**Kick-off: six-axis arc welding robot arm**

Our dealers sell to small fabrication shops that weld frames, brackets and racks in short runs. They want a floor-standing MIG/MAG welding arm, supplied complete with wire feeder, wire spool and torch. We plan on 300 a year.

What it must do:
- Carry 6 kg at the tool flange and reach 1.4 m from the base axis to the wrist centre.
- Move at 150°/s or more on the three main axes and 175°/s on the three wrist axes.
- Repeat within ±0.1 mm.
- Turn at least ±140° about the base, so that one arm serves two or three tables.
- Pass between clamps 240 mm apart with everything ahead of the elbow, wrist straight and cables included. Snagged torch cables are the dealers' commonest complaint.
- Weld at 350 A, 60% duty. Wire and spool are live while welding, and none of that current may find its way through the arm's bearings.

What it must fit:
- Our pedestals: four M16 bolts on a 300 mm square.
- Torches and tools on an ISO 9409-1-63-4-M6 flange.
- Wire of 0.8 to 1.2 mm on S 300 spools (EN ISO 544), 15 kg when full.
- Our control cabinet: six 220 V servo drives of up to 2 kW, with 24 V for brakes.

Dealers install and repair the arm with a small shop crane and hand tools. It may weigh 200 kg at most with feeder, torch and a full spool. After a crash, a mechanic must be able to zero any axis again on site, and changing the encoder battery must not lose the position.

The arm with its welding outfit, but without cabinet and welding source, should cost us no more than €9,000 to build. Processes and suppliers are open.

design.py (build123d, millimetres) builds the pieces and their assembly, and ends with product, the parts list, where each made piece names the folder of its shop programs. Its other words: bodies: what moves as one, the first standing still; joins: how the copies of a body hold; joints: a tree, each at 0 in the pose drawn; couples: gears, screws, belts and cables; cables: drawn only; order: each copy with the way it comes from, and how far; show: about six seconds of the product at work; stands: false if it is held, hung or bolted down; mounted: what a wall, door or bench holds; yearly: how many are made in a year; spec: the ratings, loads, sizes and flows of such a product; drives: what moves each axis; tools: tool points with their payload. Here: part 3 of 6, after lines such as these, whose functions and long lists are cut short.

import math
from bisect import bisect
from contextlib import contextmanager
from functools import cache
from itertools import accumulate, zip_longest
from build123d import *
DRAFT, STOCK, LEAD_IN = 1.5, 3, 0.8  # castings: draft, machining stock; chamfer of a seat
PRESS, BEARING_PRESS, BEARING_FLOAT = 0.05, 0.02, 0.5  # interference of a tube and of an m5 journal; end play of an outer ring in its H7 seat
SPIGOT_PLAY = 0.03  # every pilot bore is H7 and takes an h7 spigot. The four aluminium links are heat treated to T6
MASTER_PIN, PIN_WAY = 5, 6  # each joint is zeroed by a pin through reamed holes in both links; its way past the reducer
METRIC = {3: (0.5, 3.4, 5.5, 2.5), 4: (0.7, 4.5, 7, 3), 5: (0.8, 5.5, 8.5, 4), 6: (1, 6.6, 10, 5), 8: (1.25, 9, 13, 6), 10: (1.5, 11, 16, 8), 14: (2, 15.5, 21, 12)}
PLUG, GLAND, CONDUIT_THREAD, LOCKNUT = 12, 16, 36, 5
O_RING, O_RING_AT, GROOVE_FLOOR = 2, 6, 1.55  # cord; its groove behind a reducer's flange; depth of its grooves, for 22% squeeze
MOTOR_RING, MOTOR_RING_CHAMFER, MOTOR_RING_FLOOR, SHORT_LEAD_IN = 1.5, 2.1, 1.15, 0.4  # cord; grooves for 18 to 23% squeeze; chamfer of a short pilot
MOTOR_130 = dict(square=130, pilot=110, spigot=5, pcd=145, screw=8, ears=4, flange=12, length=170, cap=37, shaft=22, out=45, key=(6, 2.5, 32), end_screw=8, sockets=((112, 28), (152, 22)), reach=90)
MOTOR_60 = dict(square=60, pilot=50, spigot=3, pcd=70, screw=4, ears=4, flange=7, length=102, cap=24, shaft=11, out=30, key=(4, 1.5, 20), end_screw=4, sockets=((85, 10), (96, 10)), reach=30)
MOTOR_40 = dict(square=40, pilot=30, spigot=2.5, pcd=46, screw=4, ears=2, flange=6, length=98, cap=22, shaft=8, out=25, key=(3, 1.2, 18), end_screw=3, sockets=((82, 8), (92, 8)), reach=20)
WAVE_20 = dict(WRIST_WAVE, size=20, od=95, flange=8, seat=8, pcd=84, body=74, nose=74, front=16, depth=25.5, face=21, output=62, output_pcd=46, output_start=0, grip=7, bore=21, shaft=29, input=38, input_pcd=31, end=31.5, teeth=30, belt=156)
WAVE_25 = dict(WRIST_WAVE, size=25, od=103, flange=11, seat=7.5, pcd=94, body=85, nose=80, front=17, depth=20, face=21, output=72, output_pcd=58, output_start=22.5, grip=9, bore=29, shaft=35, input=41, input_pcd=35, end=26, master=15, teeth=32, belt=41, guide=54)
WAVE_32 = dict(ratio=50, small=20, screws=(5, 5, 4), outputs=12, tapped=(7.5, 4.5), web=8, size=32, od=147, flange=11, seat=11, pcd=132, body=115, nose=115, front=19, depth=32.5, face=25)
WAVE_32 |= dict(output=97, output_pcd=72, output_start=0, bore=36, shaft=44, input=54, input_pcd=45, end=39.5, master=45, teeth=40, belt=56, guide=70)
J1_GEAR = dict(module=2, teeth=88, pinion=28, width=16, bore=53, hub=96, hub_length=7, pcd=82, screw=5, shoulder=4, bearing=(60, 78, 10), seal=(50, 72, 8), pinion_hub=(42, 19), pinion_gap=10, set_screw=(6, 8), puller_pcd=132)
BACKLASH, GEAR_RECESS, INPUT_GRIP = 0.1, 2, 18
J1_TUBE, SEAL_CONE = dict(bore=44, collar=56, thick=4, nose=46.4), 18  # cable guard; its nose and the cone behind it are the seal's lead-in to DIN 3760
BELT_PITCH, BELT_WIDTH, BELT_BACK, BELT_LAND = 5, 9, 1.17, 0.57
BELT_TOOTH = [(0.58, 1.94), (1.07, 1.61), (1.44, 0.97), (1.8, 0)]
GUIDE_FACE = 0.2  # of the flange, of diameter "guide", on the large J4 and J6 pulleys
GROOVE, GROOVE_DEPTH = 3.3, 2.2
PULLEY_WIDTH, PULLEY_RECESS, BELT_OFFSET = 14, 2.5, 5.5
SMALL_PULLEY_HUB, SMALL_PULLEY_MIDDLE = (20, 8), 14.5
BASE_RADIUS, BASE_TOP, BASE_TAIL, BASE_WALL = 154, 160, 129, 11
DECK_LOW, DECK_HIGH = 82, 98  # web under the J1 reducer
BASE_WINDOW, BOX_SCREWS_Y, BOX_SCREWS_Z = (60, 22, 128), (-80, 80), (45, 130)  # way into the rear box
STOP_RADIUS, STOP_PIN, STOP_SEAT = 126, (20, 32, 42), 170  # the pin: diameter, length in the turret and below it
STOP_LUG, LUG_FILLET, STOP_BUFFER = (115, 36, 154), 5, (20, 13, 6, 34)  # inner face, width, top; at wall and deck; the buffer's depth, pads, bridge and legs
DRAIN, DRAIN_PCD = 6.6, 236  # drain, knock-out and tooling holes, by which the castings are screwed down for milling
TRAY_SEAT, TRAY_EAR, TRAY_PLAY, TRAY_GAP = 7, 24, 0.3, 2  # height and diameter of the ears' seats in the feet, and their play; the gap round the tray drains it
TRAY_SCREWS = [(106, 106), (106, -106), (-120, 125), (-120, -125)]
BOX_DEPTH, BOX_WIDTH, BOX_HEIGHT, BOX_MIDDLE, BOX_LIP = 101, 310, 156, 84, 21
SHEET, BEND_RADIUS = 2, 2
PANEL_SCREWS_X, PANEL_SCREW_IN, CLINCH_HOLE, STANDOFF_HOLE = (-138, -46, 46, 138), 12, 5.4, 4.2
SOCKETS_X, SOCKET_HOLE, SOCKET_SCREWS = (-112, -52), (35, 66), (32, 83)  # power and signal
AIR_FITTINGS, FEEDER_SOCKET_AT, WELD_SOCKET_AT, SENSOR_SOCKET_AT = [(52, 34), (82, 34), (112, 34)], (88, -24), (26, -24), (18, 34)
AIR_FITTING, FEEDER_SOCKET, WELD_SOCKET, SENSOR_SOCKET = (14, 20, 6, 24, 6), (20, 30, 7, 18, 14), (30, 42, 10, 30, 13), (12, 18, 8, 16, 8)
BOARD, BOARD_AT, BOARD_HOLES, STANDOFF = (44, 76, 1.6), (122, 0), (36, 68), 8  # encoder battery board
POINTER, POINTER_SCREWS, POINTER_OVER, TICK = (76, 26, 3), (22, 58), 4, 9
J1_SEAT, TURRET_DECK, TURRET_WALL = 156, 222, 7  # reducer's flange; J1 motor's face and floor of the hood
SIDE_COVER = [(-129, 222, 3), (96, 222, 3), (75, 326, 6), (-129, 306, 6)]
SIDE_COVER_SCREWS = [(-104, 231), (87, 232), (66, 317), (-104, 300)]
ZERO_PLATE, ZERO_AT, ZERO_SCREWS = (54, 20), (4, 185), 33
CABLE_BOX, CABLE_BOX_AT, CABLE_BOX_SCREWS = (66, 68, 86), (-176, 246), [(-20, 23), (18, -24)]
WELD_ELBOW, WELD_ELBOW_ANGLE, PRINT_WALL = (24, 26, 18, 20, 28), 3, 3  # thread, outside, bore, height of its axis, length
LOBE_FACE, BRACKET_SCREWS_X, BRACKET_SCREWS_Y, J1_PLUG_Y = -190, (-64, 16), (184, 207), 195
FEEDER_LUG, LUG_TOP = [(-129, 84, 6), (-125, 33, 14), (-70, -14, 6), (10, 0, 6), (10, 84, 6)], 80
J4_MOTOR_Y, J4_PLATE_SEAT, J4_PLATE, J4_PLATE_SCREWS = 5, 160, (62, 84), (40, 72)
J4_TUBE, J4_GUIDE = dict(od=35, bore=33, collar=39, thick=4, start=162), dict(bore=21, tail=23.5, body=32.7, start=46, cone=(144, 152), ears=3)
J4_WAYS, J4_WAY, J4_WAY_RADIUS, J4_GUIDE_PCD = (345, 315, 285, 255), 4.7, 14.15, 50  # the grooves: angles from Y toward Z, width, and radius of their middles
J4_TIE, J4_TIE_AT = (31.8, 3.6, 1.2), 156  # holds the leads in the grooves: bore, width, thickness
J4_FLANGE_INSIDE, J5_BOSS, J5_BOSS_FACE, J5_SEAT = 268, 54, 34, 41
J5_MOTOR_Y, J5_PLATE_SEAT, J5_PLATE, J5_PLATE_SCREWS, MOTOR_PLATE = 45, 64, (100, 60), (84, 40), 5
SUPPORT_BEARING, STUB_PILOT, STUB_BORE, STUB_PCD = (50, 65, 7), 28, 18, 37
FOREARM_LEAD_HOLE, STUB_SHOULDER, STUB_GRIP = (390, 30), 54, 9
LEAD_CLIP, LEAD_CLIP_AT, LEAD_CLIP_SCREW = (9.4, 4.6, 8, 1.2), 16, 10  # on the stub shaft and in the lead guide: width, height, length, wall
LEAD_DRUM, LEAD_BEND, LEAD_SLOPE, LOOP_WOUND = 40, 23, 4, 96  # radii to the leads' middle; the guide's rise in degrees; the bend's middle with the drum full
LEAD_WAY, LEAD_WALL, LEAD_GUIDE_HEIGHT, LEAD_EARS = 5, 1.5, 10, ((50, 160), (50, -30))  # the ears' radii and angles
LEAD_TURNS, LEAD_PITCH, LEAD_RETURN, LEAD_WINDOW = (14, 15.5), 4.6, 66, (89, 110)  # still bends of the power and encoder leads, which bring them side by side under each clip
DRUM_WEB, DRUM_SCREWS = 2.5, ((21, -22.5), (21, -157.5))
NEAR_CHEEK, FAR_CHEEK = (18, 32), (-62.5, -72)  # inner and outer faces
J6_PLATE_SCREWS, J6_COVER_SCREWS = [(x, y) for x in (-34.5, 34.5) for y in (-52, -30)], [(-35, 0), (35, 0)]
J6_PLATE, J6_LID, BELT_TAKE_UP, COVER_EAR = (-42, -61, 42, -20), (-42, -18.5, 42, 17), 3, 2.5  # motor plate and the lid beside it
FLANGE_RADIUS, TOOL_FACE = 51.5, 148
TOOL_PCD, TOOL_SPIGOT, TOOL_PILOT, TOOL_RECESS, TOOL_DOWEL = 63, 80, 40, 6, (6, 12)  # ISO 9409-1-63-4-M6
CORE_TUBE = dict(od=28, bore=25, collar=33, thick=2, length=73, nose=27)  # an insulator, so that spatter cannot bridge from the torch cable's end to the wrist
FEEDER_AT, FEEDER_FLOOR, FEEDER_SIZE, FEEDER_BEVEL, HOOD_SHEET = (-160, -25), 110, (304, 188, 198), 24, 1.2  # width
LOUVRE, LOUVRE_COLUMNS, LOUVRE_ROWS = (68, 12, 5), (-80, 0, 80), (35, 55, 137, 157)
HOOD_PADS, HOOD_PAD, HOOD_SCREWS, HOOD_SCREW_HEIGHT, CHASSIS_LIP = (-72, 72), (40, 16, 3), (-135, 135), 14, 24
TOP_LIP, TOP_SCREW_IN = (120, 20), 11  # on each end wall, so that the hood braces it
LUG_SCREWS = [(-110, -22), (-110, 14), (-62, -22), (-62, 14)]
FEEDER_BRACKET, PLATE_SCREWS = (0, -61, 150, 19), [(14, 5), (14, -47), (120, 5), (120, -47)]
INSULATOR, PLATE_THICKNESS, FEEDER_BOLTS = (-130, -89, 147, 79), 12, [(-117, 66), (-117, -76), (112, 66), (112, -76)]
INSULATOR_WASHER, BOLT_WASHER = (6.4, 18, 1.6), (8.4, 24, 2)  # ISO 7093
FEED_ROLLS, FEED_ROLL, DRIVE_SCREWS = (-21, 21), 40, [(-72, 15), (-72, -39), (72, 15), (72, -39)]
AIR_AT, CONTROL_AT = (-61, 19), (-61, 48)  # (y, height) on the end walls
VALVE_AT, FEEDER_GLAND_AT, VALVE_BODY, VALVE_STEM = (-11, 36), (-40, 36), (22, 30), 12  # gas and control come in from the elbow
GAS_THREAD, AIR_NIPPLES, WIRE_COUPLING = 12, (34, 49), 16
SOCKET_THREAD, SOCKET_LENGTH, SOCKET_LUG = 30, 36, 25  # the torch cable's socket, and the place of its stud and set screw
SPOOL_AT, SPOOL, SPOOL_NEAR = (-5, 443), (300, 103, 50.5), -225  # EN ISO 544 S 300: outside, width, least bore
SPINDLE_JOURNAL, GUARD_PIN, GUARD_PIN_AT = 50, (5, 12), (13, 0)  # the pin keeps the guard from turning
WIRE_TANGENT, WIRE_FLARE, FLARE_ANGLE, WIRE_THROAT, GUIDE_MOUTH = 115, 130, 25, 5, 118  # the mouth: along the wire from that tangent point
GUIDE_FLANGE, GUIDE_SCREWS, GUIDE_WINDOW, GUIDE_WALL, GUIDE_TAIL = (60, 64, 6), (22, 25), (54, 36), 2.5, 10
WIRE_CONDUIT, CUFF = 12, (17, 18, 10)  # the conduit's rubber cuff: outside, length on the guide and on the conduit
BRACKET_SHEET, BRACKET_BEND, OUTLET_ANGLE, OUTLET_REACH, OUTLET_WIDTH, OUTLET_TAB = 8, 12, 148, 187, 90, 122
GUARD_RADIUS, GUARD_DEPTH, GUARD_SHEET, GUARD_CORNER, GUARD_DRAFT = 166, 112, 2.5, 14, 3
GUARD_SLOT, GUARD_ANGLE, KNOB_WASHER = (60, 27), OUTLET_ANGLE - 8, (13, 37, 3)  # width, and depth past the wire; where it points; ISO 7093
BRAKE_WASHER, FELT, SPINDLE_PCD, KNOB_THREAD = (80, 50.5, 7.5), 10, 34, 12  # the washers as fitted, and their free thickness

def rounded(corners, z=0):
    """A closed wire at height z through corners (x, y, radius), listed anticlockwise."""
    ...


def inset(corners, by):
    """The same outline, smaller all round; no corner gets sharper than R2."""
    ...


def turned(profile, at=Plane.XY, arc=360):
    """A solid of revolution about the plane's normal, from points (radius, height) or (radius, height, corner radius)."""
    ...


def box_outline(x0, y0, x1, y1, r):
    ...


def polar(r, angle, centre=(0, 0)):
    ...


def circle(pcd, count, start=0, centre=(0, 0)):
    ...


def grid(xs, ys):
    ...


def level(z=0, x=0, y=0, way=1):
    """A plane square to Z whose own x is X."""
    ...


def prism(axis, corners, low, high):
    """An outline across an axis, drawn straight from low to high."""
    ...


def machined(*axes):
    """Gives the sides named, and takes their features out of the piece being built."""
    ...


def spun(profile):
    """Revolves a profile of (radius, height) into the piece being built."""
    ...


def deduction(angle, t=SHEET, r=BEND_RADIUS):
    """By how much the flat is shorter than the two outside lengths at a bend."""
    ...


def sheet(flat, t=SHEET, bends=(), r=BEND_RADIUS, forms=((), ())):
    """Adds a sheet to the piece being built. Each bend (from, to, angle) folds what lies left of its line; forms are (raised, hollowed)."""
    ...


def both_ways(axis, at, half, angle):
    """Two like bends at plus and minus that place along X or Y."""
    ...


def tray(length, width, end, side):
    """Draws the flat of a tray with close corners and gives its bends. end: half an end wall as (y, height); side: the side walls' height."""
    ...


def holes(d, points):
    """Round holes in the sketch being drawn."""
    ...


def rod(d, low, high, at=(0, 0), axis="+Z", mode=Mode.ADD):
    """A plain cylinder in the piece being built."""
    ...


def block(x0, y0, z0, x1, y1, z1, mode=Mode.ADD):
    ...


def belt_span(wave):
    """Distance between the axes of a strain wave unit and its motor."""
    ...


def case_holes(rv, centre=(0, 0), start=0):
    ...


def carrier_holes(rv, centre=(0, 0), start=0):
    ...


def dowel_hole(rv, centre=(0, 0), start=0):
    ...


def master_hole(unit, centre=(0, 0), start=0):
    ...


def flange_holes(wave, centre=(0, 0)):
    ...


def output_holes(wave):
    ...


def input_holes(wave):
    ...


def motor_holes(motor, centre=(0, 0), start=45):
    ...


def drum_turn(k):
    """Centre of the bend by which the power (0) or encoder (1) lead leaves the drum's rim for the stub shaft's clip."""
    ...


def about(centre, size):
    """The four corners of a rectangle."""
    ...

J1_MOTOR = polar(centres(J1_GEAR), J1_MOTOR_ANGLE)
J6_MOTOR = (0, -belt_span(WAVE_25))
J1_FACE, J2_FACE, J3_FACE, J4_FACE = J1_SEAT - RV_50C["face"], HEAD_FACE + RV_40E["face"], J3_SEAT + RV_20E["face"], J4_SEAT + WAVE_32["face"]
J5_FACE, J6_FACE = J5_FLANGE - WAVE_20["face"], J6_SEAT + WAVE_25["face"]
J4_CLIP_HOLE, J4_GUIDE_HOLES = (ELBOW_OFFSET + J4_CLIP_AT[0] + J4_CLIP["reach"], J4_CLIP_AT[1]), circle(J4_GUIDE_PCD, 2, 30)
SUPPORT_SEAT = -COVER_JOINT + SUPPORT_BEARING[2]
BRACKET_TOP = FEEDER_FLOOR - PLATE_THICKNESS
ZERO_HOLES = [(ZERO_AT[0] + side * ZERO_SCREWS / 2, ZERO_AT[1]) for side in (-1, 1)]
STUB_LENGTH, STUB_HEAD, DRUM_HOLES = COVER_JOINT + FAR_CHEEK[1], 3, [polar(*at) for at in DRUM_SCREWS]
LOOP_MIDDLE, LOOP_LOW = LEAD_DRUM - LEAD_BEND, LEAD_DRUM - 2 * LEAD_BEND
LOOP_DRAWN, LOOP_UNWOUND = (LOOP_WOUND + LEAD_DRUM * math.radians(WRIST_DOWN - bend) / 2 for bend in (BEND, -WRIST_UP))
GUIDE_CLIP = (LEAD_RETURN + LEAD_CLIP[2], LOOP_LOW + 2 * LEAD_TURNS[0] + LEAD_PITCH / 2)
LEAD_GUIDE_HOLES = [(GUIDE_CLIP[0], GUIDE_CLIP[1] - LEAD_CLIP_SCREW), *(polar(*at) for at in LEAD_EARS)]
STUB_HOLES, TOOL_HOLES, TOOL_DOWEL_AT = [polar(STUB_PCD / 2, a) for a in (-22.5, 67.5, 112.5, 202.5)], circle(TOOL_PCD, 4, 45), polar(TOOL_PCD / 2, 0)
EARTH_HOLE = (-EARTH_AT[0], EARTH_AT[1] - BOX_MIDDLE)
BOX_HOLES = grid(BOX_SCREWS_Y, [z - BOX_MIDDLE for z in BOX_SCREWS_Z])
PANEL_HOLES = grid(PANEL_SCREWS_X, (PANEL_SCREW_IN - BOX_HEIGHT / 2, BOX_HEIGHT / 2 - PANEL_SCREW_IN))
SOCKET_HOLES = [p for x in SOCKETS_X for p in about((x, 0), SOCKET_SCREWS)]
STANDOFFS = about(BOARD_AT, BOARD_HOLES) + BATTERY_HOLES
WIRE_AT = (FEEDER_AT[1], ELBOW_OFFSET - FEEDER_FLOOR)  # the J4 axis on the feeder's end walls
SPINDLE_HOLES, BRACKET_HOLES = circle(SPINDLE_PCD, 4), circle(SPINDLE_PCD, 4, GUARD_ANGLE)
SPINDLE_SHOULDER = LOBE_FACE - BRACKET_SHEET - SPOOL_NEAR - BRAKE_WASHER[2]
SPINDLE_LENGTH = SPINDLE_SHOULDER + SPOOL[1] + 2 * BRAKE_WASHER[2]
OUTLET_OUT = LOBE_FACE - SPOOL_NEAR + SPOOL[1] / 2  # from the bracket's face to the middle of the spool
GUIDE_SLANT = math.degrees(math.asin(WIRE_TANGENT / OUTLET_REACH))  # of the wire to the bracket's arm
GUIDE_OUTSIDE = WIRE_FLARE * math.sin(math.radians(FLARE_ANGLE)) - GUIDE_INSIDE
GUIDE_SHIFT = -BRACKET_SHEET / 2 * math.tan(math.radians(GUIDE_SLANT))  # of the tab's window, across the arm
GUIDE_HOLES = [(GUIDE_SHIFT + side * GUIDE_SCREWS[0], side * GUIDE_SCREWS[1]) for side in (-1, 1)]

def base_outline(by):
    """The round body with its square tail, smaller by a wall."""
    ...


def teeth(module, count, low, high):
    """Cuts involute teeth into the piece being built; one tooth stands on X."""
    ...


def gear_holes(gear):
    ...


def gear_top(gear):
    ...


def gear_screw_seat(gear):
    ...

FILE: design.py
def centre_gear(gear):
    """Seats on the reducer's input sleeve at z = 0; its hub runs in a bearing."""
    tip, bore, hub, top = gear["module"] * (gear["teeth"] + 2) / 2, gear["bore"] / 2, gear["hub"] / 2, gear_top(gear)
    journal, shoulder = (gear["bearing"][0] + BEARING_PRESS) / 2, top + gear["shoulder"]
    end, (_, hole, head, _) = shoulder + gear["bearing"][2], METRIC[gear["screw"]]
    with BuildPart() as wheel:
        spun([(bore, 0), (hub, 0), (hub, 0.5 - GEAR_RECESS), (hub + 0.5, -GEAR_RECESS), (tip, -GEAR_RECESS), (tip, top), (journal + 1.5, top), (journal + 1.5, shoulder), (journal, shoulder), (journal, end - LEAD_IN), (journal - LEAD_IN, end), (bore, end)])
        with machined("+Z") as face:
            face.drill("screw holes", hole, top, -1, gear_holes(gear))
            face.counterbore("screw seats", head + 1, top, gear_screw_seat(gear), gear_holes(gear))
            face.drill("puller holes", DRAIN, top, -GEAR_RECESS - 1, circle(gear["puller_pcd"], 2, 90))
        teeth(gear["module"], gear["teeth"], -GEAR_RECESS, top)
    return wheel.part


def keyway_top(motor):
    return motor["shaft"] / 2 + motor["key"][1] + 0.3


def keyway(motor, low, high):
    block(0, -motor["key"][0] / 2, low, keyway_top(motor), motor["key"][0] / 2, high, Mode.SUBTRACT)


def pinion_heights(gear):
    """Hub's end, set screw, and both ends of the teeth, from the motor's face."""
    start, hub = gear["pinion_gap"], gear["pinion_hub"][1]
    return start, start + hub / 2, start + hub, start + hub + gear["width"] + 2


def pinion(gear, motor):
    tip, bore, hub = gear["module"] * (gear["pinion"] + 2) / 2, motor["shaft"] / 2, gear["pinion_hub"][0] / 2
    start, screw, low, high = pinion_heights(gear)
    with BuildPart() as wheel:
        spun([(bore, start + 0.5), (bore + 0.5, start), (hub - 0.5, start), (hub, start + 0.5), (hub, low), (tip, low), (tip, high), (bore, high)])
        with machined("+X") as face:
            face.tap("set screw", gear["set_screw"][0], hub, hub - bore + 2.5, [(0, screw)])
        keyway(motor, start, high)
        teeth(gear["module"], gear["pinion"], low, high)
    return wheel.part


def make_j1_centre_gear():
    return centre_gear(J1_GEAR)


def make_j1_pinion():
    return pinion(J1_GEAR, MOTOR_130)


# ---------------------------------------------------------------- turned pieces
def guard_tube(od, tube, seat, length):
    """Its collar stops on z = 0; the first length is pressed in, and the rest passes freely."""
    r, bore, collar, tight, nose = od / 2 - 0.05, tube["bore"] / 2, tube["collar"] / 2, (od + PRESS) / 2, tube["nose"] / 2
    cone = (r - nose) / math.tan(math.radians(SEAL_CONE))
    with BuildPart() as guard:
        spun([(bore, 0.8 - tube["thick"]), (bore + 0.8, -tube["thick"]), (collar, -tube["thick"]), (collar, 0), (tight, 0), (tight, seat), (r, seat + 1), (r, length - cone), (nose, length), (bore + 0.4, length), (bore, length - 0.4)])
    return guard.part


def make_j1_guard_tube():
    return guard_tube(J1_GEAR["seal"][0], J1_TUBE, J1_FACE - DECK_LOW - 3, TURRET_DECK - DECK_LOW - 2)


def make_j6_core_tube():
    return guard_tube(CORE_TUBE["od"], CORE_TUBE, TOOL_FACE - J6_FACE - TOOL_RECESS - CORE_TUBE["thick"] - 1, CORE_TUBE["length"] - CORE_TUBE["thick"])


def make_j4_guard_tube():
    """Its collar lies between the J4 output, at z = 0, and the forearm, into which its short end is pressed."""
    od, bore, collar, thick = J4_TUBE["od"], J4_TUBE["bore"] / 2, J4_TUBE["collar"] / 2, J4_TUBE["thick"]
    r, tight, low, high = od / 2 - 0.05, (od + PRESS) / 2, J4_TUBE["start"] - J4_FACE, J4_FLANGE_INSIDE - J4_FACE
    with BuildPart() as guard:
        spun([(bore, low + 0.3), (bore + 0.3, low), (r - 0.3, low), (r, low + 1.5), (r, 0.2), (collar, 0.2), (collar, thick), (tight, thick), (tight, high - 1.5), (tight - 0.3, high), (bore + 0.3, high), (bore, high - 0.3)])
    return guard.part


def make_stub_shaft():
    """Carries the wrist's far cheek, at z = 0, in the support bearing; the J6 leads pass through it."""
    journal, bore, pilot, head = SUPPORT_BEARING[0] / 2, STUB_BORE / 2, STUB_PILOT / 2 - 0.01, STUB_SHOULDER / 2
    length, top = STUB_LENGTH, STUB_LENGTH + STUB_HEAD
    with BuildPart() as stub:
        spun([(bore, -1), (bore + 2, -3), (pilot - 0.5, -3), (pilot, -2.5), (pilot, 0), (journal - LEAD_IN, 0), (journal, LEAD_IN), (journal, length), (head, length), (head, top - 0.5), (head - 0.5, top), (bore + 2.5, top), (bore, top - 2.5)])
        with machined("+Z") as face:
            face.drill("screw holes", METRIC[4][1], top, -1, [(x, -y) for x, y in STUB_HOLES])
            face.counterbore("screw seats", 8, top, STUB_GRIP, [(x, -y) for x, y in STUB_HOLES])
            face.tap("lead clip and drum screws", 3, top, 7, [(LEAD_CLIP_SCREW, LEAD_CLIP_AT), *DRUM_HOLES])
    return stub.part


def make_stop_pin():
    """Its first length, from z = 0, is pressed into the turret; a puller screws into its tip."""
    d, seat, out = STOP_PIN
    r, end = (d + PRESS) / 2, seat + out
    with BuildPart() as pin:
        spun([(0, 0), (r - 0.6, 0), (r, 2), (r, end - 1), (r - 1, end), (0, end)])
        with machined("+Z") as face:
            face.tap("puller thread", 8, end, 12, [(0, 0)])
    return pin.part


def make_spacer_ring():
    bore, outside, high = SUPPORT_BEARING[0] / 2 + 0.05, STUB_SHOULDER / 2, FAR_CHEEK[1] - SUPPORT_SEAT
    with BuildPart() as ring:
        spun([(bore, 0), (outside, 0), (outside, high), (bore + 0.4, high), (bore, high - 0.4)])
    return ring.part


def pulley_radius(count):
    return count * BELT_PITCH / (2 * math.pi) - BELT_LAND


def grooves(count, low, high):
    """Cuts round-bottomed belt grooves into the piece being built; one lies on X."""
    with BuildSketch(Plane.XY.offset(low), mode=Mode.PRIVATE) as slots:
        with PolarLocations(pulley_radius(count) - GROOVE_DEPTH + GROOVE, count):
            SlotOverall(2 * GROOVE, GROOVE)
    extrude(slots.sketch, amount=high - low, mode=Mode.SUBTRACT)


def large_pulley(wave):
    """Seats on the wave generator's flange at z = 0."""
    tip, bore, recess, top, web = pulley_radius(wave["teeth"]), wave["bore"] / 2, wave["input"] / 2, PULLEY_WIDTH - PULLEY_RECESS, wave["web"]
    rim = [(wave["guide"] / 2, -PULLEY_RECESS), (wave["guide"] / 2, GUIDE_FACE), (tip, GUIDE_FACE)] if "guide" in wave else [(tip, -PULLEY_RECESS)]
    with BuildPart() as pulley:
        spun([(bore, 0), (recess, 0), (recess, 0.4 - PULLEY_RECESS), (recess + 0.4, -PULLEY_RECESS), *rim, (tip, top), (recess, top), (recess, web), (bore, web)])
        with machined("+Z") as face:
            face.drill("screw holes", METRIC[wave["screws"][2]][1], web, -1, input_holes(wave))
        grooves(wave["teeth"], rim[-1][1], top)
    return pulley.part


def make_large_pulley():
    return large_pulley(WAVE_20)


def make_j6_pulley():
    """Its flange guides the belt's front edge and the motor pulley's the rear one, so that both slide into the belt."""
    return large_pulley(WAVE_25)


def make_j4_pulley():
    """Flanged as the J6 pulley is."""
    return large_pulley(WAVE_32)


def make_tool_flange():
    """Seats on the J6 output at z = 0; its skirt shrouds the reducer's nose. Its face is ISO 9409-1-63-4-M6."""
    face, skirt, under = TOOL_FACE - J6_FACE, WAVE_25["flange"] + 1 - WAVE_25["face"], WAVE_25["front"] + 1 - WAVE_25["face"]
    pilot, inner, bore, collar = WAVE_25["output"] / 2, WAVE_25["nose"] / 2 + 1, CORE_TUBE["od"] / 2, CORE_TUBE["collar"] / 2 + 0.5
    spigot, recess, floor = TOOL_SPIGOT / 2, TOOL_PILOT / 2, face - TOOL_RECESS
    outside = [(FLANGE_RADIUS - 0.5, skirt), (FLANGE_RADIUS, skirt + 0.5), (FLANGE_RADIUS, face - 4), (FLANGE_RADIUS - 1, face - 3), (spigot, face - 3), (spigot, face - 0.5), (spigot - 0.5, face)]
    inside = [(recess + LEAD_IN, face), (recess, face - LEAD_IN), (recess, floor), (collar, floor), (collar, floor - CORE_TUBE["thick"]), (bore + 0.5, floor - CORE_TUBE["thick"]), (bore, floor - CORE_TUBE["thick"] - 0.5)]
    with BuildPart() as flange:
        spun([(bore, 0), (pilot, 0), (pilot, under + SHORT_LEAD_IN), (pilot + SHORT_LEAD_IN, under), (inner, under), (inner, skirt), *outside, *inside])
        with machined("+Z") as front:
            front.drill("output screw holes", METRIC[4][1], face, -1, output_holes(WAVE_25))
            front.counterbore("output screw seats", 8, face, WAVE_25["grip"], output_holes(WAVE_25))
            front.tap("tool screws", 6, face, 12, TOOL_HOLES)
            front.drill("dowel hole", TOOL_DOWEL[0], face, face - TOOL_DOWEL[1] + 5, [TOOL_DOWEL_AT], ream=True)
            front.drill("J6 mastering hole", MASTER_PIN, face - 3, skirt - 1.5, [master_hole(WAVE_25)], ream=True)
    return flange.part


def make_spool_spindle():
    shoulder, journal = BRAKE_WASHER[0] / 2, SPINDLE_JOURNAL / 2
    with BuildPart() as spindle:
        spun([(0, 0), (shoulder - 1, 0), (shoulder, 1), (shoulder, SPINDLE_SHOULDER), (journal, SPINDLE_SHOULDER), (journal, SPINDLE_LENGTH - 3), (journal - 2, SPINDLE_LENGTH), (0, SPINDLE_LENGTH)])
        with machined("+Z", "-Z") as (end, foot):
            end.tap("knob thread", KNOB_THREAD, SPINDLE_LENGTH, 28, [(0, 0)], 1.75)
            end.drill("guard pin hole", GUARD_PIN[0] - 2 * PRESS, SPINDLE_LENGTH, SPINDLE_LENGTH + 2 - GUARD_PIN[1], [GUARD_PIN_AT])
            foot.tap("bracket screws", 6, 0, 24, SPINDLE_HOLES)
    return spindle.part


# ---------------------------------------------------------------- plates
def slots(d, points, angle=0):
    """Slots that let a motor plate slide to tighten its belt."""
    with Locations(*points):
        SlotOverall(d + BELT_TAKE_UP, d, angle, mode=Mode.SUBTRACT)


def motor_plate(size, corner, screw, spacing):
    """Carries a 60 motor, and slides along X."""
    with BuildPart() as plate:
        with BuildSketch(mode=Mode.PRIVATE) as flat:
            RectangleRounded(*size, corner)
            holes(MOTOR_60["pilot"] + 0.2, [(0, 0)])
            slots(METRIC[screw][1], about((0, 0), spacing))
        sheet(flat.sketch, MOTOR_PLATE)
        with machined("+Z") as face:
            face.tap("motor screws", 4, MOTOR_PLATE, MOTOR_PLATE + 2, motor_holes(MOTOR_60))
    return plate.part


def make_j4_motor_plate():
    return motor_plate(J4_PLATE, 9, 4, J4_PLATE_SCREWS)


def make_j5_motor_plate():
    return motor_plate(J5_PLATE, 7, 5, J5_PLATE_SCREWS)


def make_j6_motor_plate():
    with BuildPart() as plate:
        with BuildSketch(mode=Mode.PRIVATE) as flat:
            add(Face(rounded(box_outline(*J6_PLATE, 4))))
            holes(MOTOR_40["pilot"] + 0.2, [J6_MOTOR])
            slots(METRIC[4][1], J6_PLATE_SCREWS, 90)
        sheet(flat.sketch, MOTOR_PLATE)
        with machined("+Z") as face:
            face.tap("motor screws", 4, MOTOR_PLATE, MOTOR_PLATE + 2, motor_holes(MOTOR_40, J6_MOTOR))
    return plate.part


def make_j1_buffer():
    """Straddles the base's lug, whose top is y = 0; rubber of 90 Shore A."""
    (depth, pad, bridge, legs), inside = STOP_BUFFER, STOP_LUG[1] / 2 + 0.5
    outside = STOP_LUG[1] / 2 + pad
    half = [(inside, 0, 0.5), (inside, -legs, 2), (outside, -legs, 2), (outside, bridge, 3)]
    with BuildPart() as buffer:
        with BuildSketch(mode=Mode.PRIVATE) as flat:
            add(Face(rounded([*half, *((-x, y, r) for x, y, r in half[::-1])])))
        sheet(flat.sketch, depth)
        with machined("+Y") as top:
            top.drill("screw hole", METRIC[6][1], bridge, -1, [(0, depth / 2)])
    return buffer.part


def make_harness_tray():
    """Closes the base from below, and keeps the harness's loop off the floor."""
    with BuildPart() as plate:
        with BuildSketch(mode=Mode.PRIVATE) as flat:
            add(base_outline(BASE_WALL))
            offset(amount=-TRAY_GAP)
            with Locations(*TRAY_SCREWS):
                Circle(TRAY_EAR / 2 - TRAY_PLAY)
            holes(METRIC[5][1], TRAY_SCREWS)
        sheet(flat.sketch)
    return plate.part


def make_turret_cover():
    with BuildPart() as cover:
        with BuildSketch(mode=Mode.PRIVATE) as flat:
            add(Face(rounded(SIDE_COVER)))
            holes(METRIC[4][1], SIDE_COVER_SCREWS)
        sheet(flat.sketch)
    return cover.part


ZERO_TICK = ((0, -ZERO_PLATE[1] / 2), (0, TICK - ZERO_PLATE[1] / 2))
POINTER_TICK = ((0, -POINTER_OVER), (0, TICK - POINTER_OVER))


def engrave(tick, t):
    (x, low), (_, high) = tick
    block(x - 0.1, low, t - 0.3, x + 0.1, high, t, Mode.SUBTRACT)


def make_zero_plate():
    with BuildPart() as plate:
        with BuildSketch(mode=Mode.PRIVATE) as flat:
            RectangleRounded(*ZERO_PLATE, 2)
            holes(METRIC[4][1], [(x - ZERO_AT[0], 0) for x, _ in ZERO_HOLES])
        sheet(flat.sketch)
        engrave(ZERO_TICK, SHEET)
    return plate.part


def make_zero_pointer():
    """Lies on the rear box; y runs back from the base's face."""
    length, width, t = POINTER
    nose = [(-4, -POINTER_OVER, 1), (4, -POINTER_OVER, 1), (width / 2, 10, 3), (width / 2, length - POINTER_OVER, 3), (-width / 2, length - POINTER_OVER, 3), (-width / 2, 10, 3)]
    with BuildPart() as pointer:
        with BuildSketch(mode=Mode.PRIVATE) as flat:
            add(Face(rounded(nose)))
            holes(METRIC[4][1], [(0, y) for y in POINTER_SCREWS])
        sheet(flat.sketch, t)
        engrave(POINTER_TICK, t)
    return pointer.part


# ---------------------------------------------------------------- rear box
def make_rear_box():
    """Its back lies on the base at z = 0; top and bottom have lips for the panel."""
    less, (half, low, high) = deduction(90), BASE_WINDOW
    wall = BOX_HEIGHT / 2 - less
    with BuildPart() as box:
        with BuildSketch(mode=Mode.PRIVATE) as flat:
            walls = tray(BOX_WIDTH, BOX_HEIGHT, [(BOX_HEIGHT / 2, BOX_DEPTH)], BOX_DEPTH + BOX_LIP - less)
            add(Face(rounded(inset(box_outline(-half, low - BOX_MIDDLE, half, high - BOX_MIDDLE, 14), -3))), mode=Mode.SUBTRACT)  # no cable lies on its edge
            holes(METRIC[6][1], [*BOX_HOLES, EARTH_HOLE])
            holes(STANDOFF_HOLE, STANDOFFS)
            holes(CLINCH_HOLE, [(x, math.copysign(wall + BOX_DEPTH - less + PANEL_SCREW_IN, y)) for x, y in PANEL_HOLES])
            holes(CLINCH_HOLE, [(0, wall + back) for back in POINTER_SCREWS])
        sheet(flat.sketch, bends=both_ways("Y", wall + BOX_DEPTH - less / 2, BOX_WIDTH / 2, 90) + walls)
    return box.part


def make_connector_panel():
    with BuildPart() as panel:
        with BuildSketch(mode=Mode.PRIVATE) as flat:
            RectangleRounded(BOX_WIDTH, BOX_HEIGHT, 2)
            with Locations(*((x, 0) for x in SOCKETS_X)):
                RectangleRounded(*SOCKET_HOLE, 2, mode=Mode.SUBTRACT)
            holes(METRIC[4][1], PANEL_HOLES + SOCKET_HOLES)
            for fitting, points in ((AIR_FITTING, AIR_FITTINGS), (FEEDER_SOCKET, [FEEDER_SOCKET_AT]), (WELD_SOCKET, [WELD_SOCKET_AT]), (SENSOR_SOCKET, [SENSOR_SOCKET_AT])):
                holes(fitting[0] + 0.4, points)
        sheet(flat.sketch)
    return panel.part


def make_battery_board():
    """Shares one lithium pack among the six encoders; the new pack goes on a second plug before the old one is pulled."""
    with BuildPart() as board:
        with BuildSketch():
            Rectangle(*BOARD[:2])
            holes(3.2, about((0, 0), BOARD_HOLES))
        extrude(amount=BOARD[2])
    return board.part


# ---------------------------------------------------------------- sintered covers and guides
CABLE_BOX_GRIP = 8


def make_cable_box():
    """Brings the welding cable out of the turret, past the side chamber."""
    width, height, depth = CABLE_BOX
    with BuildPart() as box:
        with BuildSketch():
            RectangleRounded(width, height, 5)
        extrude(amount=depth)
        fillet(box.edges().group_by(Axis.Z)[-1], 2)
        with BuildSketch():
            RectangleRounded(width - 2 * PRINT_WALL, height - 2 * PRINT_WALL, 2)
            holes(14, CABLE_BOX_SCREWS)
        extrude(amount=depth - PRINT_WALL, mode=Mode.SUBTRACT)
        with Locations(*((x, y, depth) for x, y in CABLE_BOX_SCREWS)):
            CounterBoreHole(METRIC[4][1] / 2, 4.5, depth - CABLE_BOX_GRIP)
        rod(WELD_ELBOW[0] + 0.6, depth - PRINT_WALL, depth, mode=Mode.SUBTRACT)
    return box.part

def make_wrist_motor_cover():
    """Closes the J6 belt's room, guides the torch cable and keeps it off the motor; the motor's face is z = 0."""
    half, length, wall, play = MOTOR_40["square"] / 2 + 1.5, MOTOR_40["length"] + 2, 2, 0.3
    (x0, _, x1, y1), open_side, inner, way = J6_LID, J6_PLATE[1], J6_MOTOR[1] + half, CORE_TUBE["bore"] / 2 - 1
    (power, _), (encoder, _) = MOTOR_40["sockets"]
    with BuildPart() as cover:
        add(prism("+Z", [(-half - wall, open_side, 0.5), (half + wall, open_side, 0.5), (half + wall, inner + wall, 5), (-half - wall, inner + wall, 5)], -length - wall, -play))
        add(prism("+Z", box_outline(x0, J6_PLATE[3] - 4, x1, y1, 4), -COVER_EAR, -play))  # laps over the motor plate
        add(prism("+Z", box_outline(*J6_LID, 4), -play, MOTOR_PLATE))
        for side in (1, -1):  # gussets
            add(prism("+X", [(inner - 8, -1, 0.2), (inner - 8, -length / 2, 1), (y1, -1, 0.2)], side * (half + wall / 2) - wall / 2, side * (half + wall / 2) + wall / 2))
        rod(2 * (way + wall), MOTOR_PLATE, MOTOR_PLATE + 7)
        add(turned([(0, -COVER_EAR), (way + 2, -COVER_EAR), (way, 1), (way, MOTOR_PLATE + 7), (0, MOTOR_PLATE + 7)]), mode=Mode.SUBTRACT)
        add(prism("+Z", box_outline(-half, open_side - 5, half, inner, 3), -length, 0), mode=Mode.SUBTRACT)
        add(prism("+X", box_outline(J6_MOTOR[1] - 8, -encoder - 7, J6_MOTOR[1] + 8, -power + 8, 3), -half - wall, -half), mode=Mode.SUBTRACT)  # for both plugs
        for at in J6_COVER_SCREWS:
            rod(METRIC[3][1], -COVER_EAR, MOTOR_PLATE, at, mode=Mode.SUBTRACT)
    return cover.part


def make_j4_cable_guide():
    """Its z runs along the forearm; its ears lie on the forearm's flange and its tail runs in the rear cover's bush."""
    bore, tail, outside = (J4_GUIDE[size] / 2 for size in ("bore", "tail", "body"))
    start, (low, high), end, (neck, width, _) = J4_GUIDE["start"], J4_GUIDE["cone"], J4_FLANGE_INSIDE + J4_GUIDE["ears"], J4_TIE
    tie = [(outside, J4_TIE_AT - width / 2 - 0.7), (neck / 2, J4_TIE_AT - width / 2 - 0.2), (neck / 2, J4_TIE_AT + width / 2 + 0.2), (outside, J4_TIE_AT + width / 2 + 0.7)]
    with BuildPart() as guide:
        with BuildSketch(Plane.XY.offset(J4_FLANGE_INSIDE)):
            SlotCenterPoint((0, 0), J4_GUIDE_HOLES[0], 10)
            holes(METRIC[4][1], J4_GUIDE_HOLES)
            holes(2 * tail, [(0, 0)])
        extrude(amount=J4_GUIDE["ears"])
        spun([(bore, start + 2), (bore + 0.3, start), (tail, start), (tail, low), (outside, high), *tie, (outside, end), (bore + 0.4, end), (bore, end - 2)])
        with BuildSketch(Plane.XY.offset(low)):
            for angle in J4_WAYS:
                SlotCenterPoint(polar(J4_WAY_RADIUS + 2, angle), polar(J4_WAY_RADIUS, angle), J4_WAY)
        extrude(amount=end - low, mode=Mode.SUBTRACT)
    return guide.part


def make_lead_drum():
    """Its web lies on the stub shaft's head; the leads ride on its flange and leave the rim by a curved slot."""
    rim, bore, half = LEAD_DRUM - LEAD_PITCH / 2, STUB_SHOULDER / 2 + 0.2, LEAD_WAY / 2
    inner, outer = drum_turn(0), drum_turn(1)
    with BuildPart() as drum:
        spun([(bore + 0.5, 0.5), (LEAD_DRUM + half - 0.5, 0.5), (LEAD_DRUM + half - 0.5, LEAD_WALL), (rim, LEAD_WALL), (rim, LEAD_GUIDE_HEIGHT), (bore, LEAD_GUIDE_HEIGHT), (bore, 1)])
        with BuildSketch(Plane.XY.offset(STUB_HEAD)):
            Circle(bore + 1)
            Rectangle(2 * rim, rim, align=(Align.CENTER, Align.MIN), mode=Mode.SUBTRACT)
            holes(STUB_BORE + 7, [(0, 0)])
            holes(METRIC[3][1], DRUM_HOLES)
        extrude(amount=DRUM_WEB)
        with BuildSketch(Plane.XY.offset(LEAD_WALL)):
            with Locations(outer):
                Circle(LEAD_TURNS[1] + half)
            holes(2 * (LEAD_TURNS[0] - half), [inner])
            Polygon((0, 0), (2 * inner[0], 2 * inner[1]), (-rim, 2 * rim), align=None, mode=Mode.INTERSECT)
        extrude(amount=LEAD_GUIDE_HEIGHT, mode=Mode.SUBTRACT)
    return drum.part


def make_lead_guide():
    """A tray on the forearm's far prong, closed by the lead cover: a ring round the drum, the rolling loop's room, and a still turn to the clip and down to the plugs."""
    half, power, clip_y = LEAD_WAY / 2, LEAD_TURNS[0], GUIDE_CLIP[1]
    room, end, encoder = LEAD_BEND + half, LOOP_UNWOUND + 3, power + LEAD_PITCH / 2
    with BuildPart() as guide:
        with BuildSketch():
            Circle(LEAD_DRUM + half + LEAD_WALL)
            SlotCenterPoint((end / 2, LOOP_MIDDLE), (end, LOOP_MIDDLE), 2 * (room + LEAD_WALL))
        extrude(amount=LEAD_GUIDE_HEIGHT)
        with BuildSketch():
            for radius, angle in LEAD_EARS:
                SlotCenterPoint(polar(radius - 4, angle), polar(radius, angle), 8)
        extrude(amount=LEAD_WALL + 2)
        with BuildSketch(Plane.XY.offset(LEAD_WALL)):
            with Locations((LEAD_RETURN, LOOP_LOW + encoder)):
                Circle(encoder + half)
            holes(2 * (power - half), [(LEAD_RETURN, LOOP_LOW + power)])
            add(Face(rounded(box_outline(LEAD_RETURN, LOOP_LOW, LOOP_WOUND, LEAD_DRUM, 0.1))), mode=Mode.SUBTRACT)
            SlotCenterPoint(((LOOP_WOUND + room + end) / 2, LOOP_MIDDLE), (end, LOOP_MIDDLE), 2 * room)
            for x0, y0, x1, y1 in ((0, LEAD_DRUM - half, end, LEAD_DRUM + half), (LEAD_RETURN, LOOP_LOW - half, end, LOOP_LOW + half), (LOOP_WOUND - 2, LOOP_LOW, end, LEAD_DRUM), (LEAD_RETURN, clip_y - 14.5, end, clip_y + 7)):
                with Locations((x0, y0)):
                    Rectangle(x1 - x0, y1 - y0, align=Align.MIN)
        extrude(amount=LEAD_GUIDE_HEIGHT, mode=Mode.SUBTRACT)
        with BuildSketch():
            Circle(LEAD_DRUM + half)
            with Locations((sum(LEAD_WINDOW) / 2, clip_y)):
                RectangleRounded(LEAD_WINDOW[1] - LEAD_WINDOW[0], LEAD_PITCH + LEAD_WAY + 1, 2)
            with Locations(*LEAD_GUIDE_HOLES):
                Circle(METRIC[3][1] / 2)
        extrude(amount=LEAD_GUIDE_HEIGHT, mode=Mode.SUBTRACT)
    return guide.part


# ---------------------------------------------------------------- wire feeder
LUG_HOLES = [(x - FEEDER_AT[0], FEEDER_AT[1] - z) for x, z in LUG_SCREWS]
BRACKET_GRIP, INSULATOR_GRIP = 9, 5
HOOD_TOP = FEEDER_SIZE[1] / 2 - FEEDER_BEVEL
HOOD_LESS = deduction(45, HOOD_SHEET, HOOD_SHEET)


def make_feeder_bracket():
    high = BRACKET_TOP - LUG_TOP
    with BuildPart() as bracket:
        add(prism("+Z", box_outline(*FEEDER_BRACKET, 6), 0, high))
        with machined("+Z") as top:
            top.drill("lug screw holes", METRIC[8][1], high, -1, LUG_HOLES)
            top.counterbore("lug screw seats", 15, high, BRACKET_GRIP, LUG_HOLES)
            top.tap("insulator screws", 6, high, 13, PLATE_SCREWS)
    return bracket.part


def make_insulating_plate():
    """Keeps the feeder's box off the arm, so that a stray end of live wire sends no current through the bearings."""
    with BuildPart() as plate:
        add(prism("+Z", box_outline(*INSULATOR, 8), 0, PLATE_THICKNESS))
        with machined("+Z") as top:
            top.drill("bracket screw holes", METRIC[6][1], PLATE_THICKNESS, -0.3, PLATE_SCREWS)
            top.counterbore("bracket screw seats", INSULATOR_WASHER[1] + 1, PLATE_THICKNESS, INSULATOR_GRIP, PLATE_SCREWS)
            top.drill("feeder bolt holes", METRIC[8][1], PLATE_THICKNESS, -0.3, FEEDER_BOLTS)
            top.counterbore("room for the drive's screws", 12, PLATE_THICKNESS, INSULATOR_GRIP, DRIVE_SCREWS)
    return plate.part


def make_feeder_chassis():
    length, width, height = FEEDER_SIZE
    width, less = width - 2 * HOOD_SHEET, deduction(90)
    side, top, half = width / 2 - 0.3, height - HOOD_SHEET, TOP_LIP[0] / 2
    relief = [(half + 3, top - 0.3), (half + 3, top - 7), (half, top - 7), (half, top + TOP_LIP[1] - less)]
    on_end = lambda way, at: (way * (length / 2 + at[1] - less), at[0])
    with BuildPart() as chassis:
        with BuildSketch(mode=Mode.PRIVATE) as flat:
            bends = tray(length, width, [(side, top - FEEDER_BEVEL - 0.3), (side - FEEDER_BEVEL, top - 0.3), *relief], CHASSIS_LIP)
            holes(METRIC[8][1], FEEDER_BOLTS)
            holes(METRIC[6][1], DRIVE_SCREWS)
            holes(CLINCH_HOLE, grid(HOOD_SCREWS, [way * (width / 2 + HOOD_SCREW_HEIGHT - less) for way in (1, -1)]))
            holes(CLINCH_HOLE, [on_end(way, (0, top + TOP_SCREW_IN - less)) for way in (1, -1)])
            for d, at in ((SOCKET_THREAD, WIRE_AT), (GAS_THREAD, AIR_AT), (GAS_THREAD, VALVE_AT), (GLAND, FEEDER_GLAND_AT)):
                holes(d + 0.4, [on_end(1, at)])
            for d, at in ((WIRE_COUPLING, WIRE_AT), (GAS_THREAD, AIR_AT), (FEEDER_SOCKET[0], CONTROL_AT)):
                holes(d + 0.4, [on_end(-1, at)])
        sheet(flat.sketch, bends=both_ways("X", length / 2 + top - 1.5 * less, half + 1, 90) + bends)
    return chassis.part


def down_hood(height):
    """Where a height on the hood's side lies in its flat."""
    return HOOD_TOP + FEEDER_BEVEL * math.sqrt(2) + FEEDER_SIZE[2] - FEEDER_BEVEL - height - 2 * HOOD_LESS


def louvre(z):
    length, width, high = LOUVRE
    end = lambda x, y, rise: Wire.make_polygon([(-x, y, z - 0.01), (x, y, z - 0.01), (x, y, z), (x - rise, y, z + rise), (rise - x, y, z + rise), (-x, y, z)])
    return Solid.make_loft([end(length / 2, -width / 2, high), end(length / 2, width / 2, 0.01)], True)


def pad(z):
    length, width, high = HOOD_PAD
    return Solid.make_loft([rounded(box_outline(-length / 2 - grow, -width / 2 - grow, length / 2 + grow, width / 2 + grow, 3 + grow), z + high - grow) for grow in (high + 0.01, 0)], True)


LOUVRES = [(x, way * down_hood(height), 90 + 90 * way) for way in (1, -1) for height in LOUVRE_ROWS for x in LOUVRE_COLUMNS]
TOP_HOLES = [(way * (FEEDER_SIZE[0] / 2 - TOP_SCREW_IN), 0) for way in (-1, 1)]
HOOD_HOLES = grid(HOOD_SCREWS, [way * down_hood(HOOD_SCREW_HEIGHT) for way in (1, -1)]) + TOP_HOLES


def make_feeder_hood():
    length = FEEDER_SIZE[0]
    forms = [[Pos(x, y) * Rot(0, 0, angle) * louvre(z) for x, y, angle in LOUVRES] + [Pos(x, 0) * pad(z) for x in HOOD_PADS] for z in (HOOD_SHEET, 0)]
    eaves = HOOD_TOP + FEEDER_BEVEL * math.sqrt(2) - 1.5 * HOOD_LESS
    with BuildPart() as hood:
        with BuildSketch(mode=Mode.PRIVATE) as flat:
            Rectangle(length, 2 * down_hood(SHEET))
            holes(METRIC[4][1], HOOD_HOLES)
        sheet(flat.sketch, HOOD_SHEET, both_ways("Y", eaves, length / 2 + 1, -45) + both_ways("Y", HOOD_TOP - HOOD_LESS / 2, length / 2 + 1, -45), HOOD_SHEET, forms)
    return hood.part


# ---------------------------------------------------------------- spool holder
def make_spool_bracket():
    """Foot, post, hub plate and the arm whose bent tab takes the wire guide; the spool's axis is the origin."""
    t, (cx, cy) = BRACKET_SHEET, SPOOL_AT
    less, half = deduction(90, t, BRACKET_BEND), OUTLET_WIDTH / 2
    on_arm = lambda out, across: polar(across, OUTLET_ANGLE + 90, polar(out, OUTLET_ANGLE))
    (left, right), (low, high) = [x - cx for x in BRACKET_SCREWS_X], [y - cy for y in BRACKET_SCREWS_Y]
    tip, wire = OUTLET_REACH + OUTLET_TAB - less, OUTLET_REACH + OUTLET_OUT - less
    outline = [(left - 15, low - 12, 6), (right + 15, low - 12, 6), (right + 15, high + 40, 20), (25, high + 70, 20), (25, -49, 8), (60, -49, 8), (60, 45, 20), (*on_arm(-5, -half - 8), 20), (*on_arm(40, -half), 20)]
    outline += [(*on_arm(tip, -half), 8), (*on_arm(tip, half), 8), (*on_arm(42, half), 4), (-60, -49, 6), (-25, -49, 8), (-25, high + 70, 20), (left - 15, high + 20, 12)]
    with BuildPart() as bracket:
        with BuildSketch(mode=Mode.PRIVATE) as flat:
            add(Face(rounded(outline)))
            holes(METRIC[8][1], grid((left, right), (low, high)))
            holes(METRIC[6][1], BRACKET_HOLES)
            holes(10, [(0, 0)])
            holes(20, [(J1_MOTOR[0] - cx, J1_PLUG_Y - cy)])
            holes(METRIC[6][1], [on_arm(wire - along, across) for across, along in GUIDE_HOLES])
            with Locations(on_arm(wire, GUIDE_SHIFT)):
                SlotOverall(*GUIDE_WINDOW, OUTLET_ANGLE + 90, mode=Mode.SUBTRACT)
        sheet(flat.sketch, t, [(on_arm(OUTLET_REACH - less / 2, half + 1), on_arm(OUTLET_REACH - less / 2, -half - 1), -90)], BRACKET_BEND)
    return bracket.part


def guard_dish(wall=0):
    """The profile of the solid that fills the spool guard, or with a wall that of the guard's outside; its floor is z = 0."""
    lean, rim = math.tan(math.radians(GUARD_DRAFT)), GUARD_RADIUS - GUARD_SHEET + wall
    return [(0, -wall), (rim - lean * (GUARD_DEPTH + wall), -wall, GUARD_CORNER + wall), (rim, GUARD_DEPTH), (0, GUARD_DEPTH)]


def make_spool_guard():
    """A vacuum-formed dish; its inner face is z = 0. Its slot, on X, clears the wire and its guide."""
    (width, past), wire = GUARD_SLOT, BRAKE_WASHER[2] + SPOOL[1] / 2
    with BuildPart() as guard:
        add(turned(guard_dish(GUARD_SHEET)))
        add(turned(guard_dish()), mode=Mode.SUBTRACT)
        with machined("+X", "-Z") as (rim, back):
            rim.pocket("guide slot", box_outline(-width / 2, wire - past, width / 2, GUARD_DEPTH + 12, 7), GUARD_RADIUS, GUARD_RADIUS - 12)
            back.drill("knob hole", KNOB_THREAD + 1, -GUARD_SHEET, 1, [(0, 0)])
            back.drill("pin hole", GUARD_PIN[0] + 0.5, -GUARD_SHEET, 1, [GUARD_PIN_AT])
    return guard.part


def make_wire_guide():
    """A trumpet that passes the bracket's tab at a slant; its flange lies on the tab at z = 0, with X across the arm."""
    width, height, thick = GUIDE_FLANGE
    flare = lambda angle: polar(WIRE_FLARE, 180 + angle, (WIRE_THROAT / 2 + WIRE_FLARE, GUIDE_OUTSIDE))
    (lip, mouth), stem, end = flare(FLARE_ANGLE), WIRE_CONDUIT / 2 + 1, GUIDE_OUTSIDE + GUIDE_TAIL
    with BuildSketch(Plane.XZ) as half:
        with BuildLine():
            ThreePointArc(flare(0), flare(FLARE_ANGLE / 2), (lip, mouth))
            Polyline((lip, mouth), (0, mouth), (0, end), (WIRE_THROAT / 2, end), flare(0))
        make_face()
    slant = Rot(0, GUIDE_SLANT, 0)
    with BuildPart() as guide:
        add(prism("+Z", box_outline(GUIDE_SHIFT - width / 2, -height / 2, GUIDE_SHIFT + width / 2, height / 2, 6), 0, thick))
        add(slant * turned([(0, mouth), (lip + GUIDE_WALL, mouth, 1), (stem, end - CUFF[1], 10), (stem, end - 1), (stem - 0.6, end), (0, end)]))
        add(slant * Solid.revolve(half.sketch.face(), 360, Axis.Z), mode=Mode.SUBTRACT)
        for at in GUIDE_HOLES:
            rod(METRIC[6][1], 0, thick, at, mode=Mode.SUBTRACT)
    return guide.part


def make_brake_washer():
    """Soft felt, squeezed by a quarter against the spool's hub so that the wire stays taut, also on a spool 3 mm narrower."""
    outside, bore, _ = BRAKE_WASHER
    with BuildPart() as washer:
        with BuildSketch(mode=Mode.PRIVATE) as flat:
            Circle(outside / 2)
            holes(bore, [(0, 0)])
        sheet(flat.sketch, FELT)
    return washer.part


def motor_case(motor):
    """Its face is z = 0, the shaft points up, and both sockets look along X."""
    side, (_, hole, head, _) = motor["square"], METRIC[motor["screw"]]
    stator, flute = motor["length"] - motor["cap"], side - motor["pcd"] * math.sqrt(0.5) + head + 2
    with BuildPart() as case:
        with BuildSketch():
            RectangleRounded(side, side, side / 16)
            holes(hole, motor_holes(motor))
        extrude(amount=-motor["flange"])
        with BuildSketch():
            Rectangle(side - 1, side - 1)
            with Locations(*about((0, 0), (side, side))):
                RectangleRounded(flute, flute, head / 2 + 1, mode=Mode.SUBTRACT)
        extrude(amount=-stator)
        add(turned([(0, -stator), (0.42 * side, -stator), (0.4 * side, -motor["length"], side / 16), (0, -motor["length"])]))
        rod(motor["pilot"] - SPIGOT_PLAY, 0, motor["spigot"])
        for behind, d in motor["sockets"]:
            rod(d, side / 4, motor["reach"], (0, -behind), "+X")
        add(rotor_blank(motor, 0.05), mode=Mode.SUBTRACT)
    return case.part


def rotor_blank(motor, play=0):
    shaft, core, front, rear = motor["shaft"] / 2 + play, motor["square"] / 4 + 10 * play, -0.15 * motor["length"] + play, -0.55 * motor["length"] - play
    end = motor["cap"] - motor["length"] - play
    return turned([(0, motor["out"]), (shaft - 0.5, motor["out"]), (shaft, motor["out"] - 0.5), (shaft, front), (core, front), (core, rear), (shaft, rear), (shaft, end), (0, end)])


def motor_rotor(motor):
    width, high, length = motor["key"]
    with BuildPart() as rotor:
        add(rotor_blank(motor))
        block(0, -width / 2, motor["out"] - 2 - length, motor["shaft"] / 2 + high, width / 2, motor["out"] - 2)
        with machined("+Z") as face:
            face.tap("end screw", motor["end_screw"], motor["out"], 2.5 * motor["end_screw"], [(0, 0)])
    return rotor.part


def reducer_case(rv, way):
    """way: the opening in its back for the input."""
    pilot, room, rear, flange, front = (rv["pilot"] - SPIGOT_PLAY) / 2, rv["carrier"] / 2 + 0.05, -rv["rear"], rv["flange"], rv["flange"] + rv["front"]
    groove = [(pilot - depth, -O_RING_AT + along) for depth, along in ((0, -1.4), (GROOVE_FLOOR, -1.4), (GROOVE_FLOOR, 1.4), (0, 1.4))]
    with BuildPart() as case:
        spun([(way / 2, rear), (pilot - 1, rear), (pilot, rear + 1), *groove, (pilot, 0), (rv["od"] / 2, 0), (rv["od"] / 2, flange), (pilot, flange), (pilot, front - 1), (pilot - 1, front), (room, front), (room, rear + 3), (way / 2, rear + 3)])
        with machined("+Z") as face:
            face.drill("case screw holes", METRIC[rv["screw"]][1], flange, 0, case_holes(rv))
            if "master" in rv:
                face.drill("mastering pin way", PIN_WAY, flange, 0, [master_hole(rv)])
    return case.part


def reducer_carrier(rv):
    bore, outside = rv["input"] / 2 + 0.05, (rv["carrier"] - SPIGOT_PLAY) / 2
    with BuildPart() as carrier:
        spun([(bore, 3.05 - rv["rear"]), (outside, 3.05 - rv["rear"]), (outside, rv["face"] - 0.5), (outside - 0.5, rv["face"]), (bore, rv["face"])])
        with machined("+Z") as face:
            face.tap("carrier screws", rv["inner"], rv["face"], 2.2 * rv["inner"], carrier_holes(rv))
            face.drill("dowel hole", rv["dowel"][0] + 0.02, rv["face"], rv["face"] - rv["dowel"][1] / 2, [dowel_hole(rv)])
    return carrier.part


def reducer_sleeve(rv, gear):
    """The hollow input, whose flange takes the centre gear."""
    seat, bore = -rv["rear"] - gear["hub_length"], gear["bore"] / 2
    with BuildPart() as sleeve:
        spun([(bore, seat), (gear["hub"] / 2 - 0.4, seat), (gear["hub"] / 2, seat + 0.4), (gear["hub"] / 2, 3 - rv["rear"]), (rv["input"] / 2, 3 - rv["rear"]), (rv["input"] / 2, rv["face"] - 10), (bore, rv["face"] - 10)])
        with machined("-Z") as face:
            face.tap("gear screws", gear["screw"], seat, gear["hub_length"] + 4, gear_holes(gear))
    return sleeve.part


def reducer_input(rv, motor, gap):
    """The input gear: a keyed socket on the motor's shaft, drawn on by a centre screw. gap: from the motor's face to the reducer's seat."""
    out, (_, hole, head, _) = motor["out"], METRIC[motor["end_screw"]]
    start, socket, end = motor["spigot"] + 4, motor["shaft"] / 2 + 7, gap + rv["face"] - 14
    with BuildPart() as gear:
        spun([(motor["shaft"] / 2, start), (socket, start), (socket, out + 4), (rv["input"] / 2, out + 10), (rv["input"] / 2, end), (head / 2 + 1, end), (head / 2 + 1, out + INPUT_GRIP), (hole / 2, out + INPUT_GRIP), (hole / 2, out), (motor["shaft"] / 2, out)])
        keyway(motor, start, out)
    return gear.part


def wave_housing(wave):
    body, nose, flange, front = wave["body"] / 2, wave["nose"] / 2, wave["flange"], wave["front"]
    room, shaft = wave["output"] / 2 + 0.05, wave["shaft"] / 2 + 0.05
    with BuildPart() as housing:
        spun([(shaft, -wave["depth"]), (body - 1, -wave["depth"]), (body, 1 - wave["depth"]), (body, 0), (wave["od"] / 2, 0), (wave["od"] / 2, flange), (nose, flange), (nose, front - 1), (nose - 1, front), (room, front), (room, 2), (shaft, 2)])
        with machined("+Z") as face:
            face.drill("flange screw holes", METRIC[wave["screws"][0]][1], flange, 0, flange_holes(wave))
            if wave["seat"] < flange:
                face.counterbore("flange screw seats", 6, flange, wave["seat"], flange_holes(wave))
            if "master" in wave:
                face.drill("mastering pin way", PIN_WAY, flange, 0, [master_hole(wave)])
    return housing.part


def wave_output(wave):
    with BuildPart() as output:
        rod(wave["output"], 2.05, wave["face"])
        chamfer(output.edges().sort_by(Axis.Z)[-1], 0.4)
        rod(wave["bore"], 2, wave["face"], mode=Mode.SUBTRACT)
        with machined("+Z") as face:
            face.tap("output screws", wave["screws"][1], wave["face"], wave["tapped"][0], output_holes(wave))
    return output.part


def wave_generator(wave):
    with BuildPart() as generator:
        rod(wave["shaft"], -wave["end"], 1.9)
        rod(wave["input"], -wave["end"], -wave["depth"] - 0.1)
        chamfer(generator.edges().sort_by(Axis.Z)[0], 0.4)
        rod(wave["bore"], -wave["end"], 2, mode=Mode.SUBTRACT)
        with machined("-Z") as face:
            face.tap("pulley screws", wave["screws"][2], -wave["end"], wave["tapped"][1], input_holes(wave))
    return generator.part


def bearing_ring(size, outer, sealed=False):
    """One ring of a thin-section ball bearing; the row of balls is drawn on the inner one, the seals on the outer."""
    bore, outside, width = size
    pitch, ball = (bore + outside) / 4, (outside - bore) / 8
    low, high = (pitch + 0.6 * ball, outside / 2) if outer else (bore / 2, pitch - 0.6 * ball)
    with BuildPart() as race:
        spun([(low, 0), (high, 0), (high, width), (low, width)])
        chamfer(race.edges().filter_by(GeomType.CIRCLE), 0.3)
        add(Solid.make_torus(pitch, ball + 0.04 * outer, level(width / 2)), mode=Mode.SUBTRACT if outer else Mode.ADD)
        for z in (0.4, width - 1) if sealed else ():
            spun([(pitch - 0.6 * ball + 0.05, z), (low + 0.5, z), (low + 0.5, z + 0.6), (pitch - 0.6 * ball + 0.05, z + 0.6)])
    return race.part


def shaft_seal(size):
    """DIN 3760 type A; its open side looks up, at the grease."""
    (r, room), width = (size[0] / 2, (size[1] - size[0]) / 2), size[2]
    shell = [(0.93, 0), (1, 0.1), (1, 0.9), (0.93, 1), (0.76, 1), (0.72, 0.28)]
    lip = [(0.3, 0.28), (0.4, 0.66), (0.3, 0.95), (0.23, 0.95), (-0.04, 0.72), (0.2, 0.28), (0.22, 0)]
    with BuildPart() as seal:
        spun([(r + a * room, b * width) for a, b in shell] + [(r + a * width, b * width) for a, b in lip])
    return seal.part


def o_ring(bore, cord=O_RING):
    with BuildPart() as ring:
        Torus((bore + cord) / 2, cord / 2)
    return ring.part


def case_ring(rv):
    return o_ring(rv["pilot"] - 2 * O_RING)


def make_small_pulley(motor, wave):
    """It has a second flange where the large pulley has none."""
    (hub, long), tip = SMALL_PULLEY_HUB, 2 * pulley_radius(wave["small"])
    rim = math.ceil(tip + 3.5)
    low, high = SMALL_PULLEY_MIDDLE - 5, SMALL_PULLEY_MIDDLE + 5
    with BuildPart() as pulley:
        rod(tip, low, high)
        grooves(wave["small"], low, high)
        rod(hub, 0, long)
        rod(rim, long, low)
        if "guide" not in wave:
            rod(rim, high, high + low - long)
        rod(motor["shaft"], 0, 2 * high, mode=Mode.SUBTRACT)
        keyway(motor, 0, 2 * high)
        rod(4, 0, hub, (0, long / 2), "+X", Mode.SUBTRACT)
    return pulley.part


def belt_layout(wave):
    """Pitch radii, the slant of the runs and their length."""
    large, small = (n * BELT_PITCH / (2 * math.pi) for n in (wave["teeth"], wave["small"]))
    slant = math.asin((large - small) / belt_span(wave))
    return large, small, slant, belt_span(wave) * math.cos(slant)


def timing_belt(wave):
    """Round the large pulley at the origin and the small one on X."""
    (large, small, slant, run), span, count = belt_layout(wave), belt_span(wave), wave["belt"]

    def on_loop(s, out):
        for radius, x, turn, wrap in ((small, span, math.pi / 2 - slant, math.pi - 2 * slant), (large, 0, slant - math.pi / 2, math.pi + 2 * slant)):
            if s <= run + radius * wrap + 1e-6:
                a, before = turn - max(s - run, 0) / radius, min(s - run, 0)
                return x + (radius + out) * math.cos(a) + before * math.sin(a), (radius + out) * math.sin(a) - before * math.cos(a)
            s -= run + radius * wrap

    tooth = [(side * along, -BELT_LAND - deep) for side in (-1, 1) for along, deep in BELT_TOOTH[::side]]
    inside = Wire.make_polygon([on_loop((k + 0.5) * BELT_PITCH + along, out) for k in range(count) for along, out in tooth])
    a, b = on_loop(0, BELT_BACK), on_loop(run, BELT_BACK)
    c, d = (b[0], -b[1]), (a[0], -a[1])
    back = Wire([Edge.make_line(a, b), Edge.make_three_point_arc(b, (span + small + BELT_BACK, 0), c), Edge.make_line(c, d), Edge.make_three_point_arc(d, (-large - BELT_BACK, 0), a)])
    with BuildPart() as belt:
        add(Solid.extrude(Pos(0, 0, -BELT_WIDTH / 2) * Face(back, [inside]), (0, 0, BELT_WIDTH)))
    return belt.part
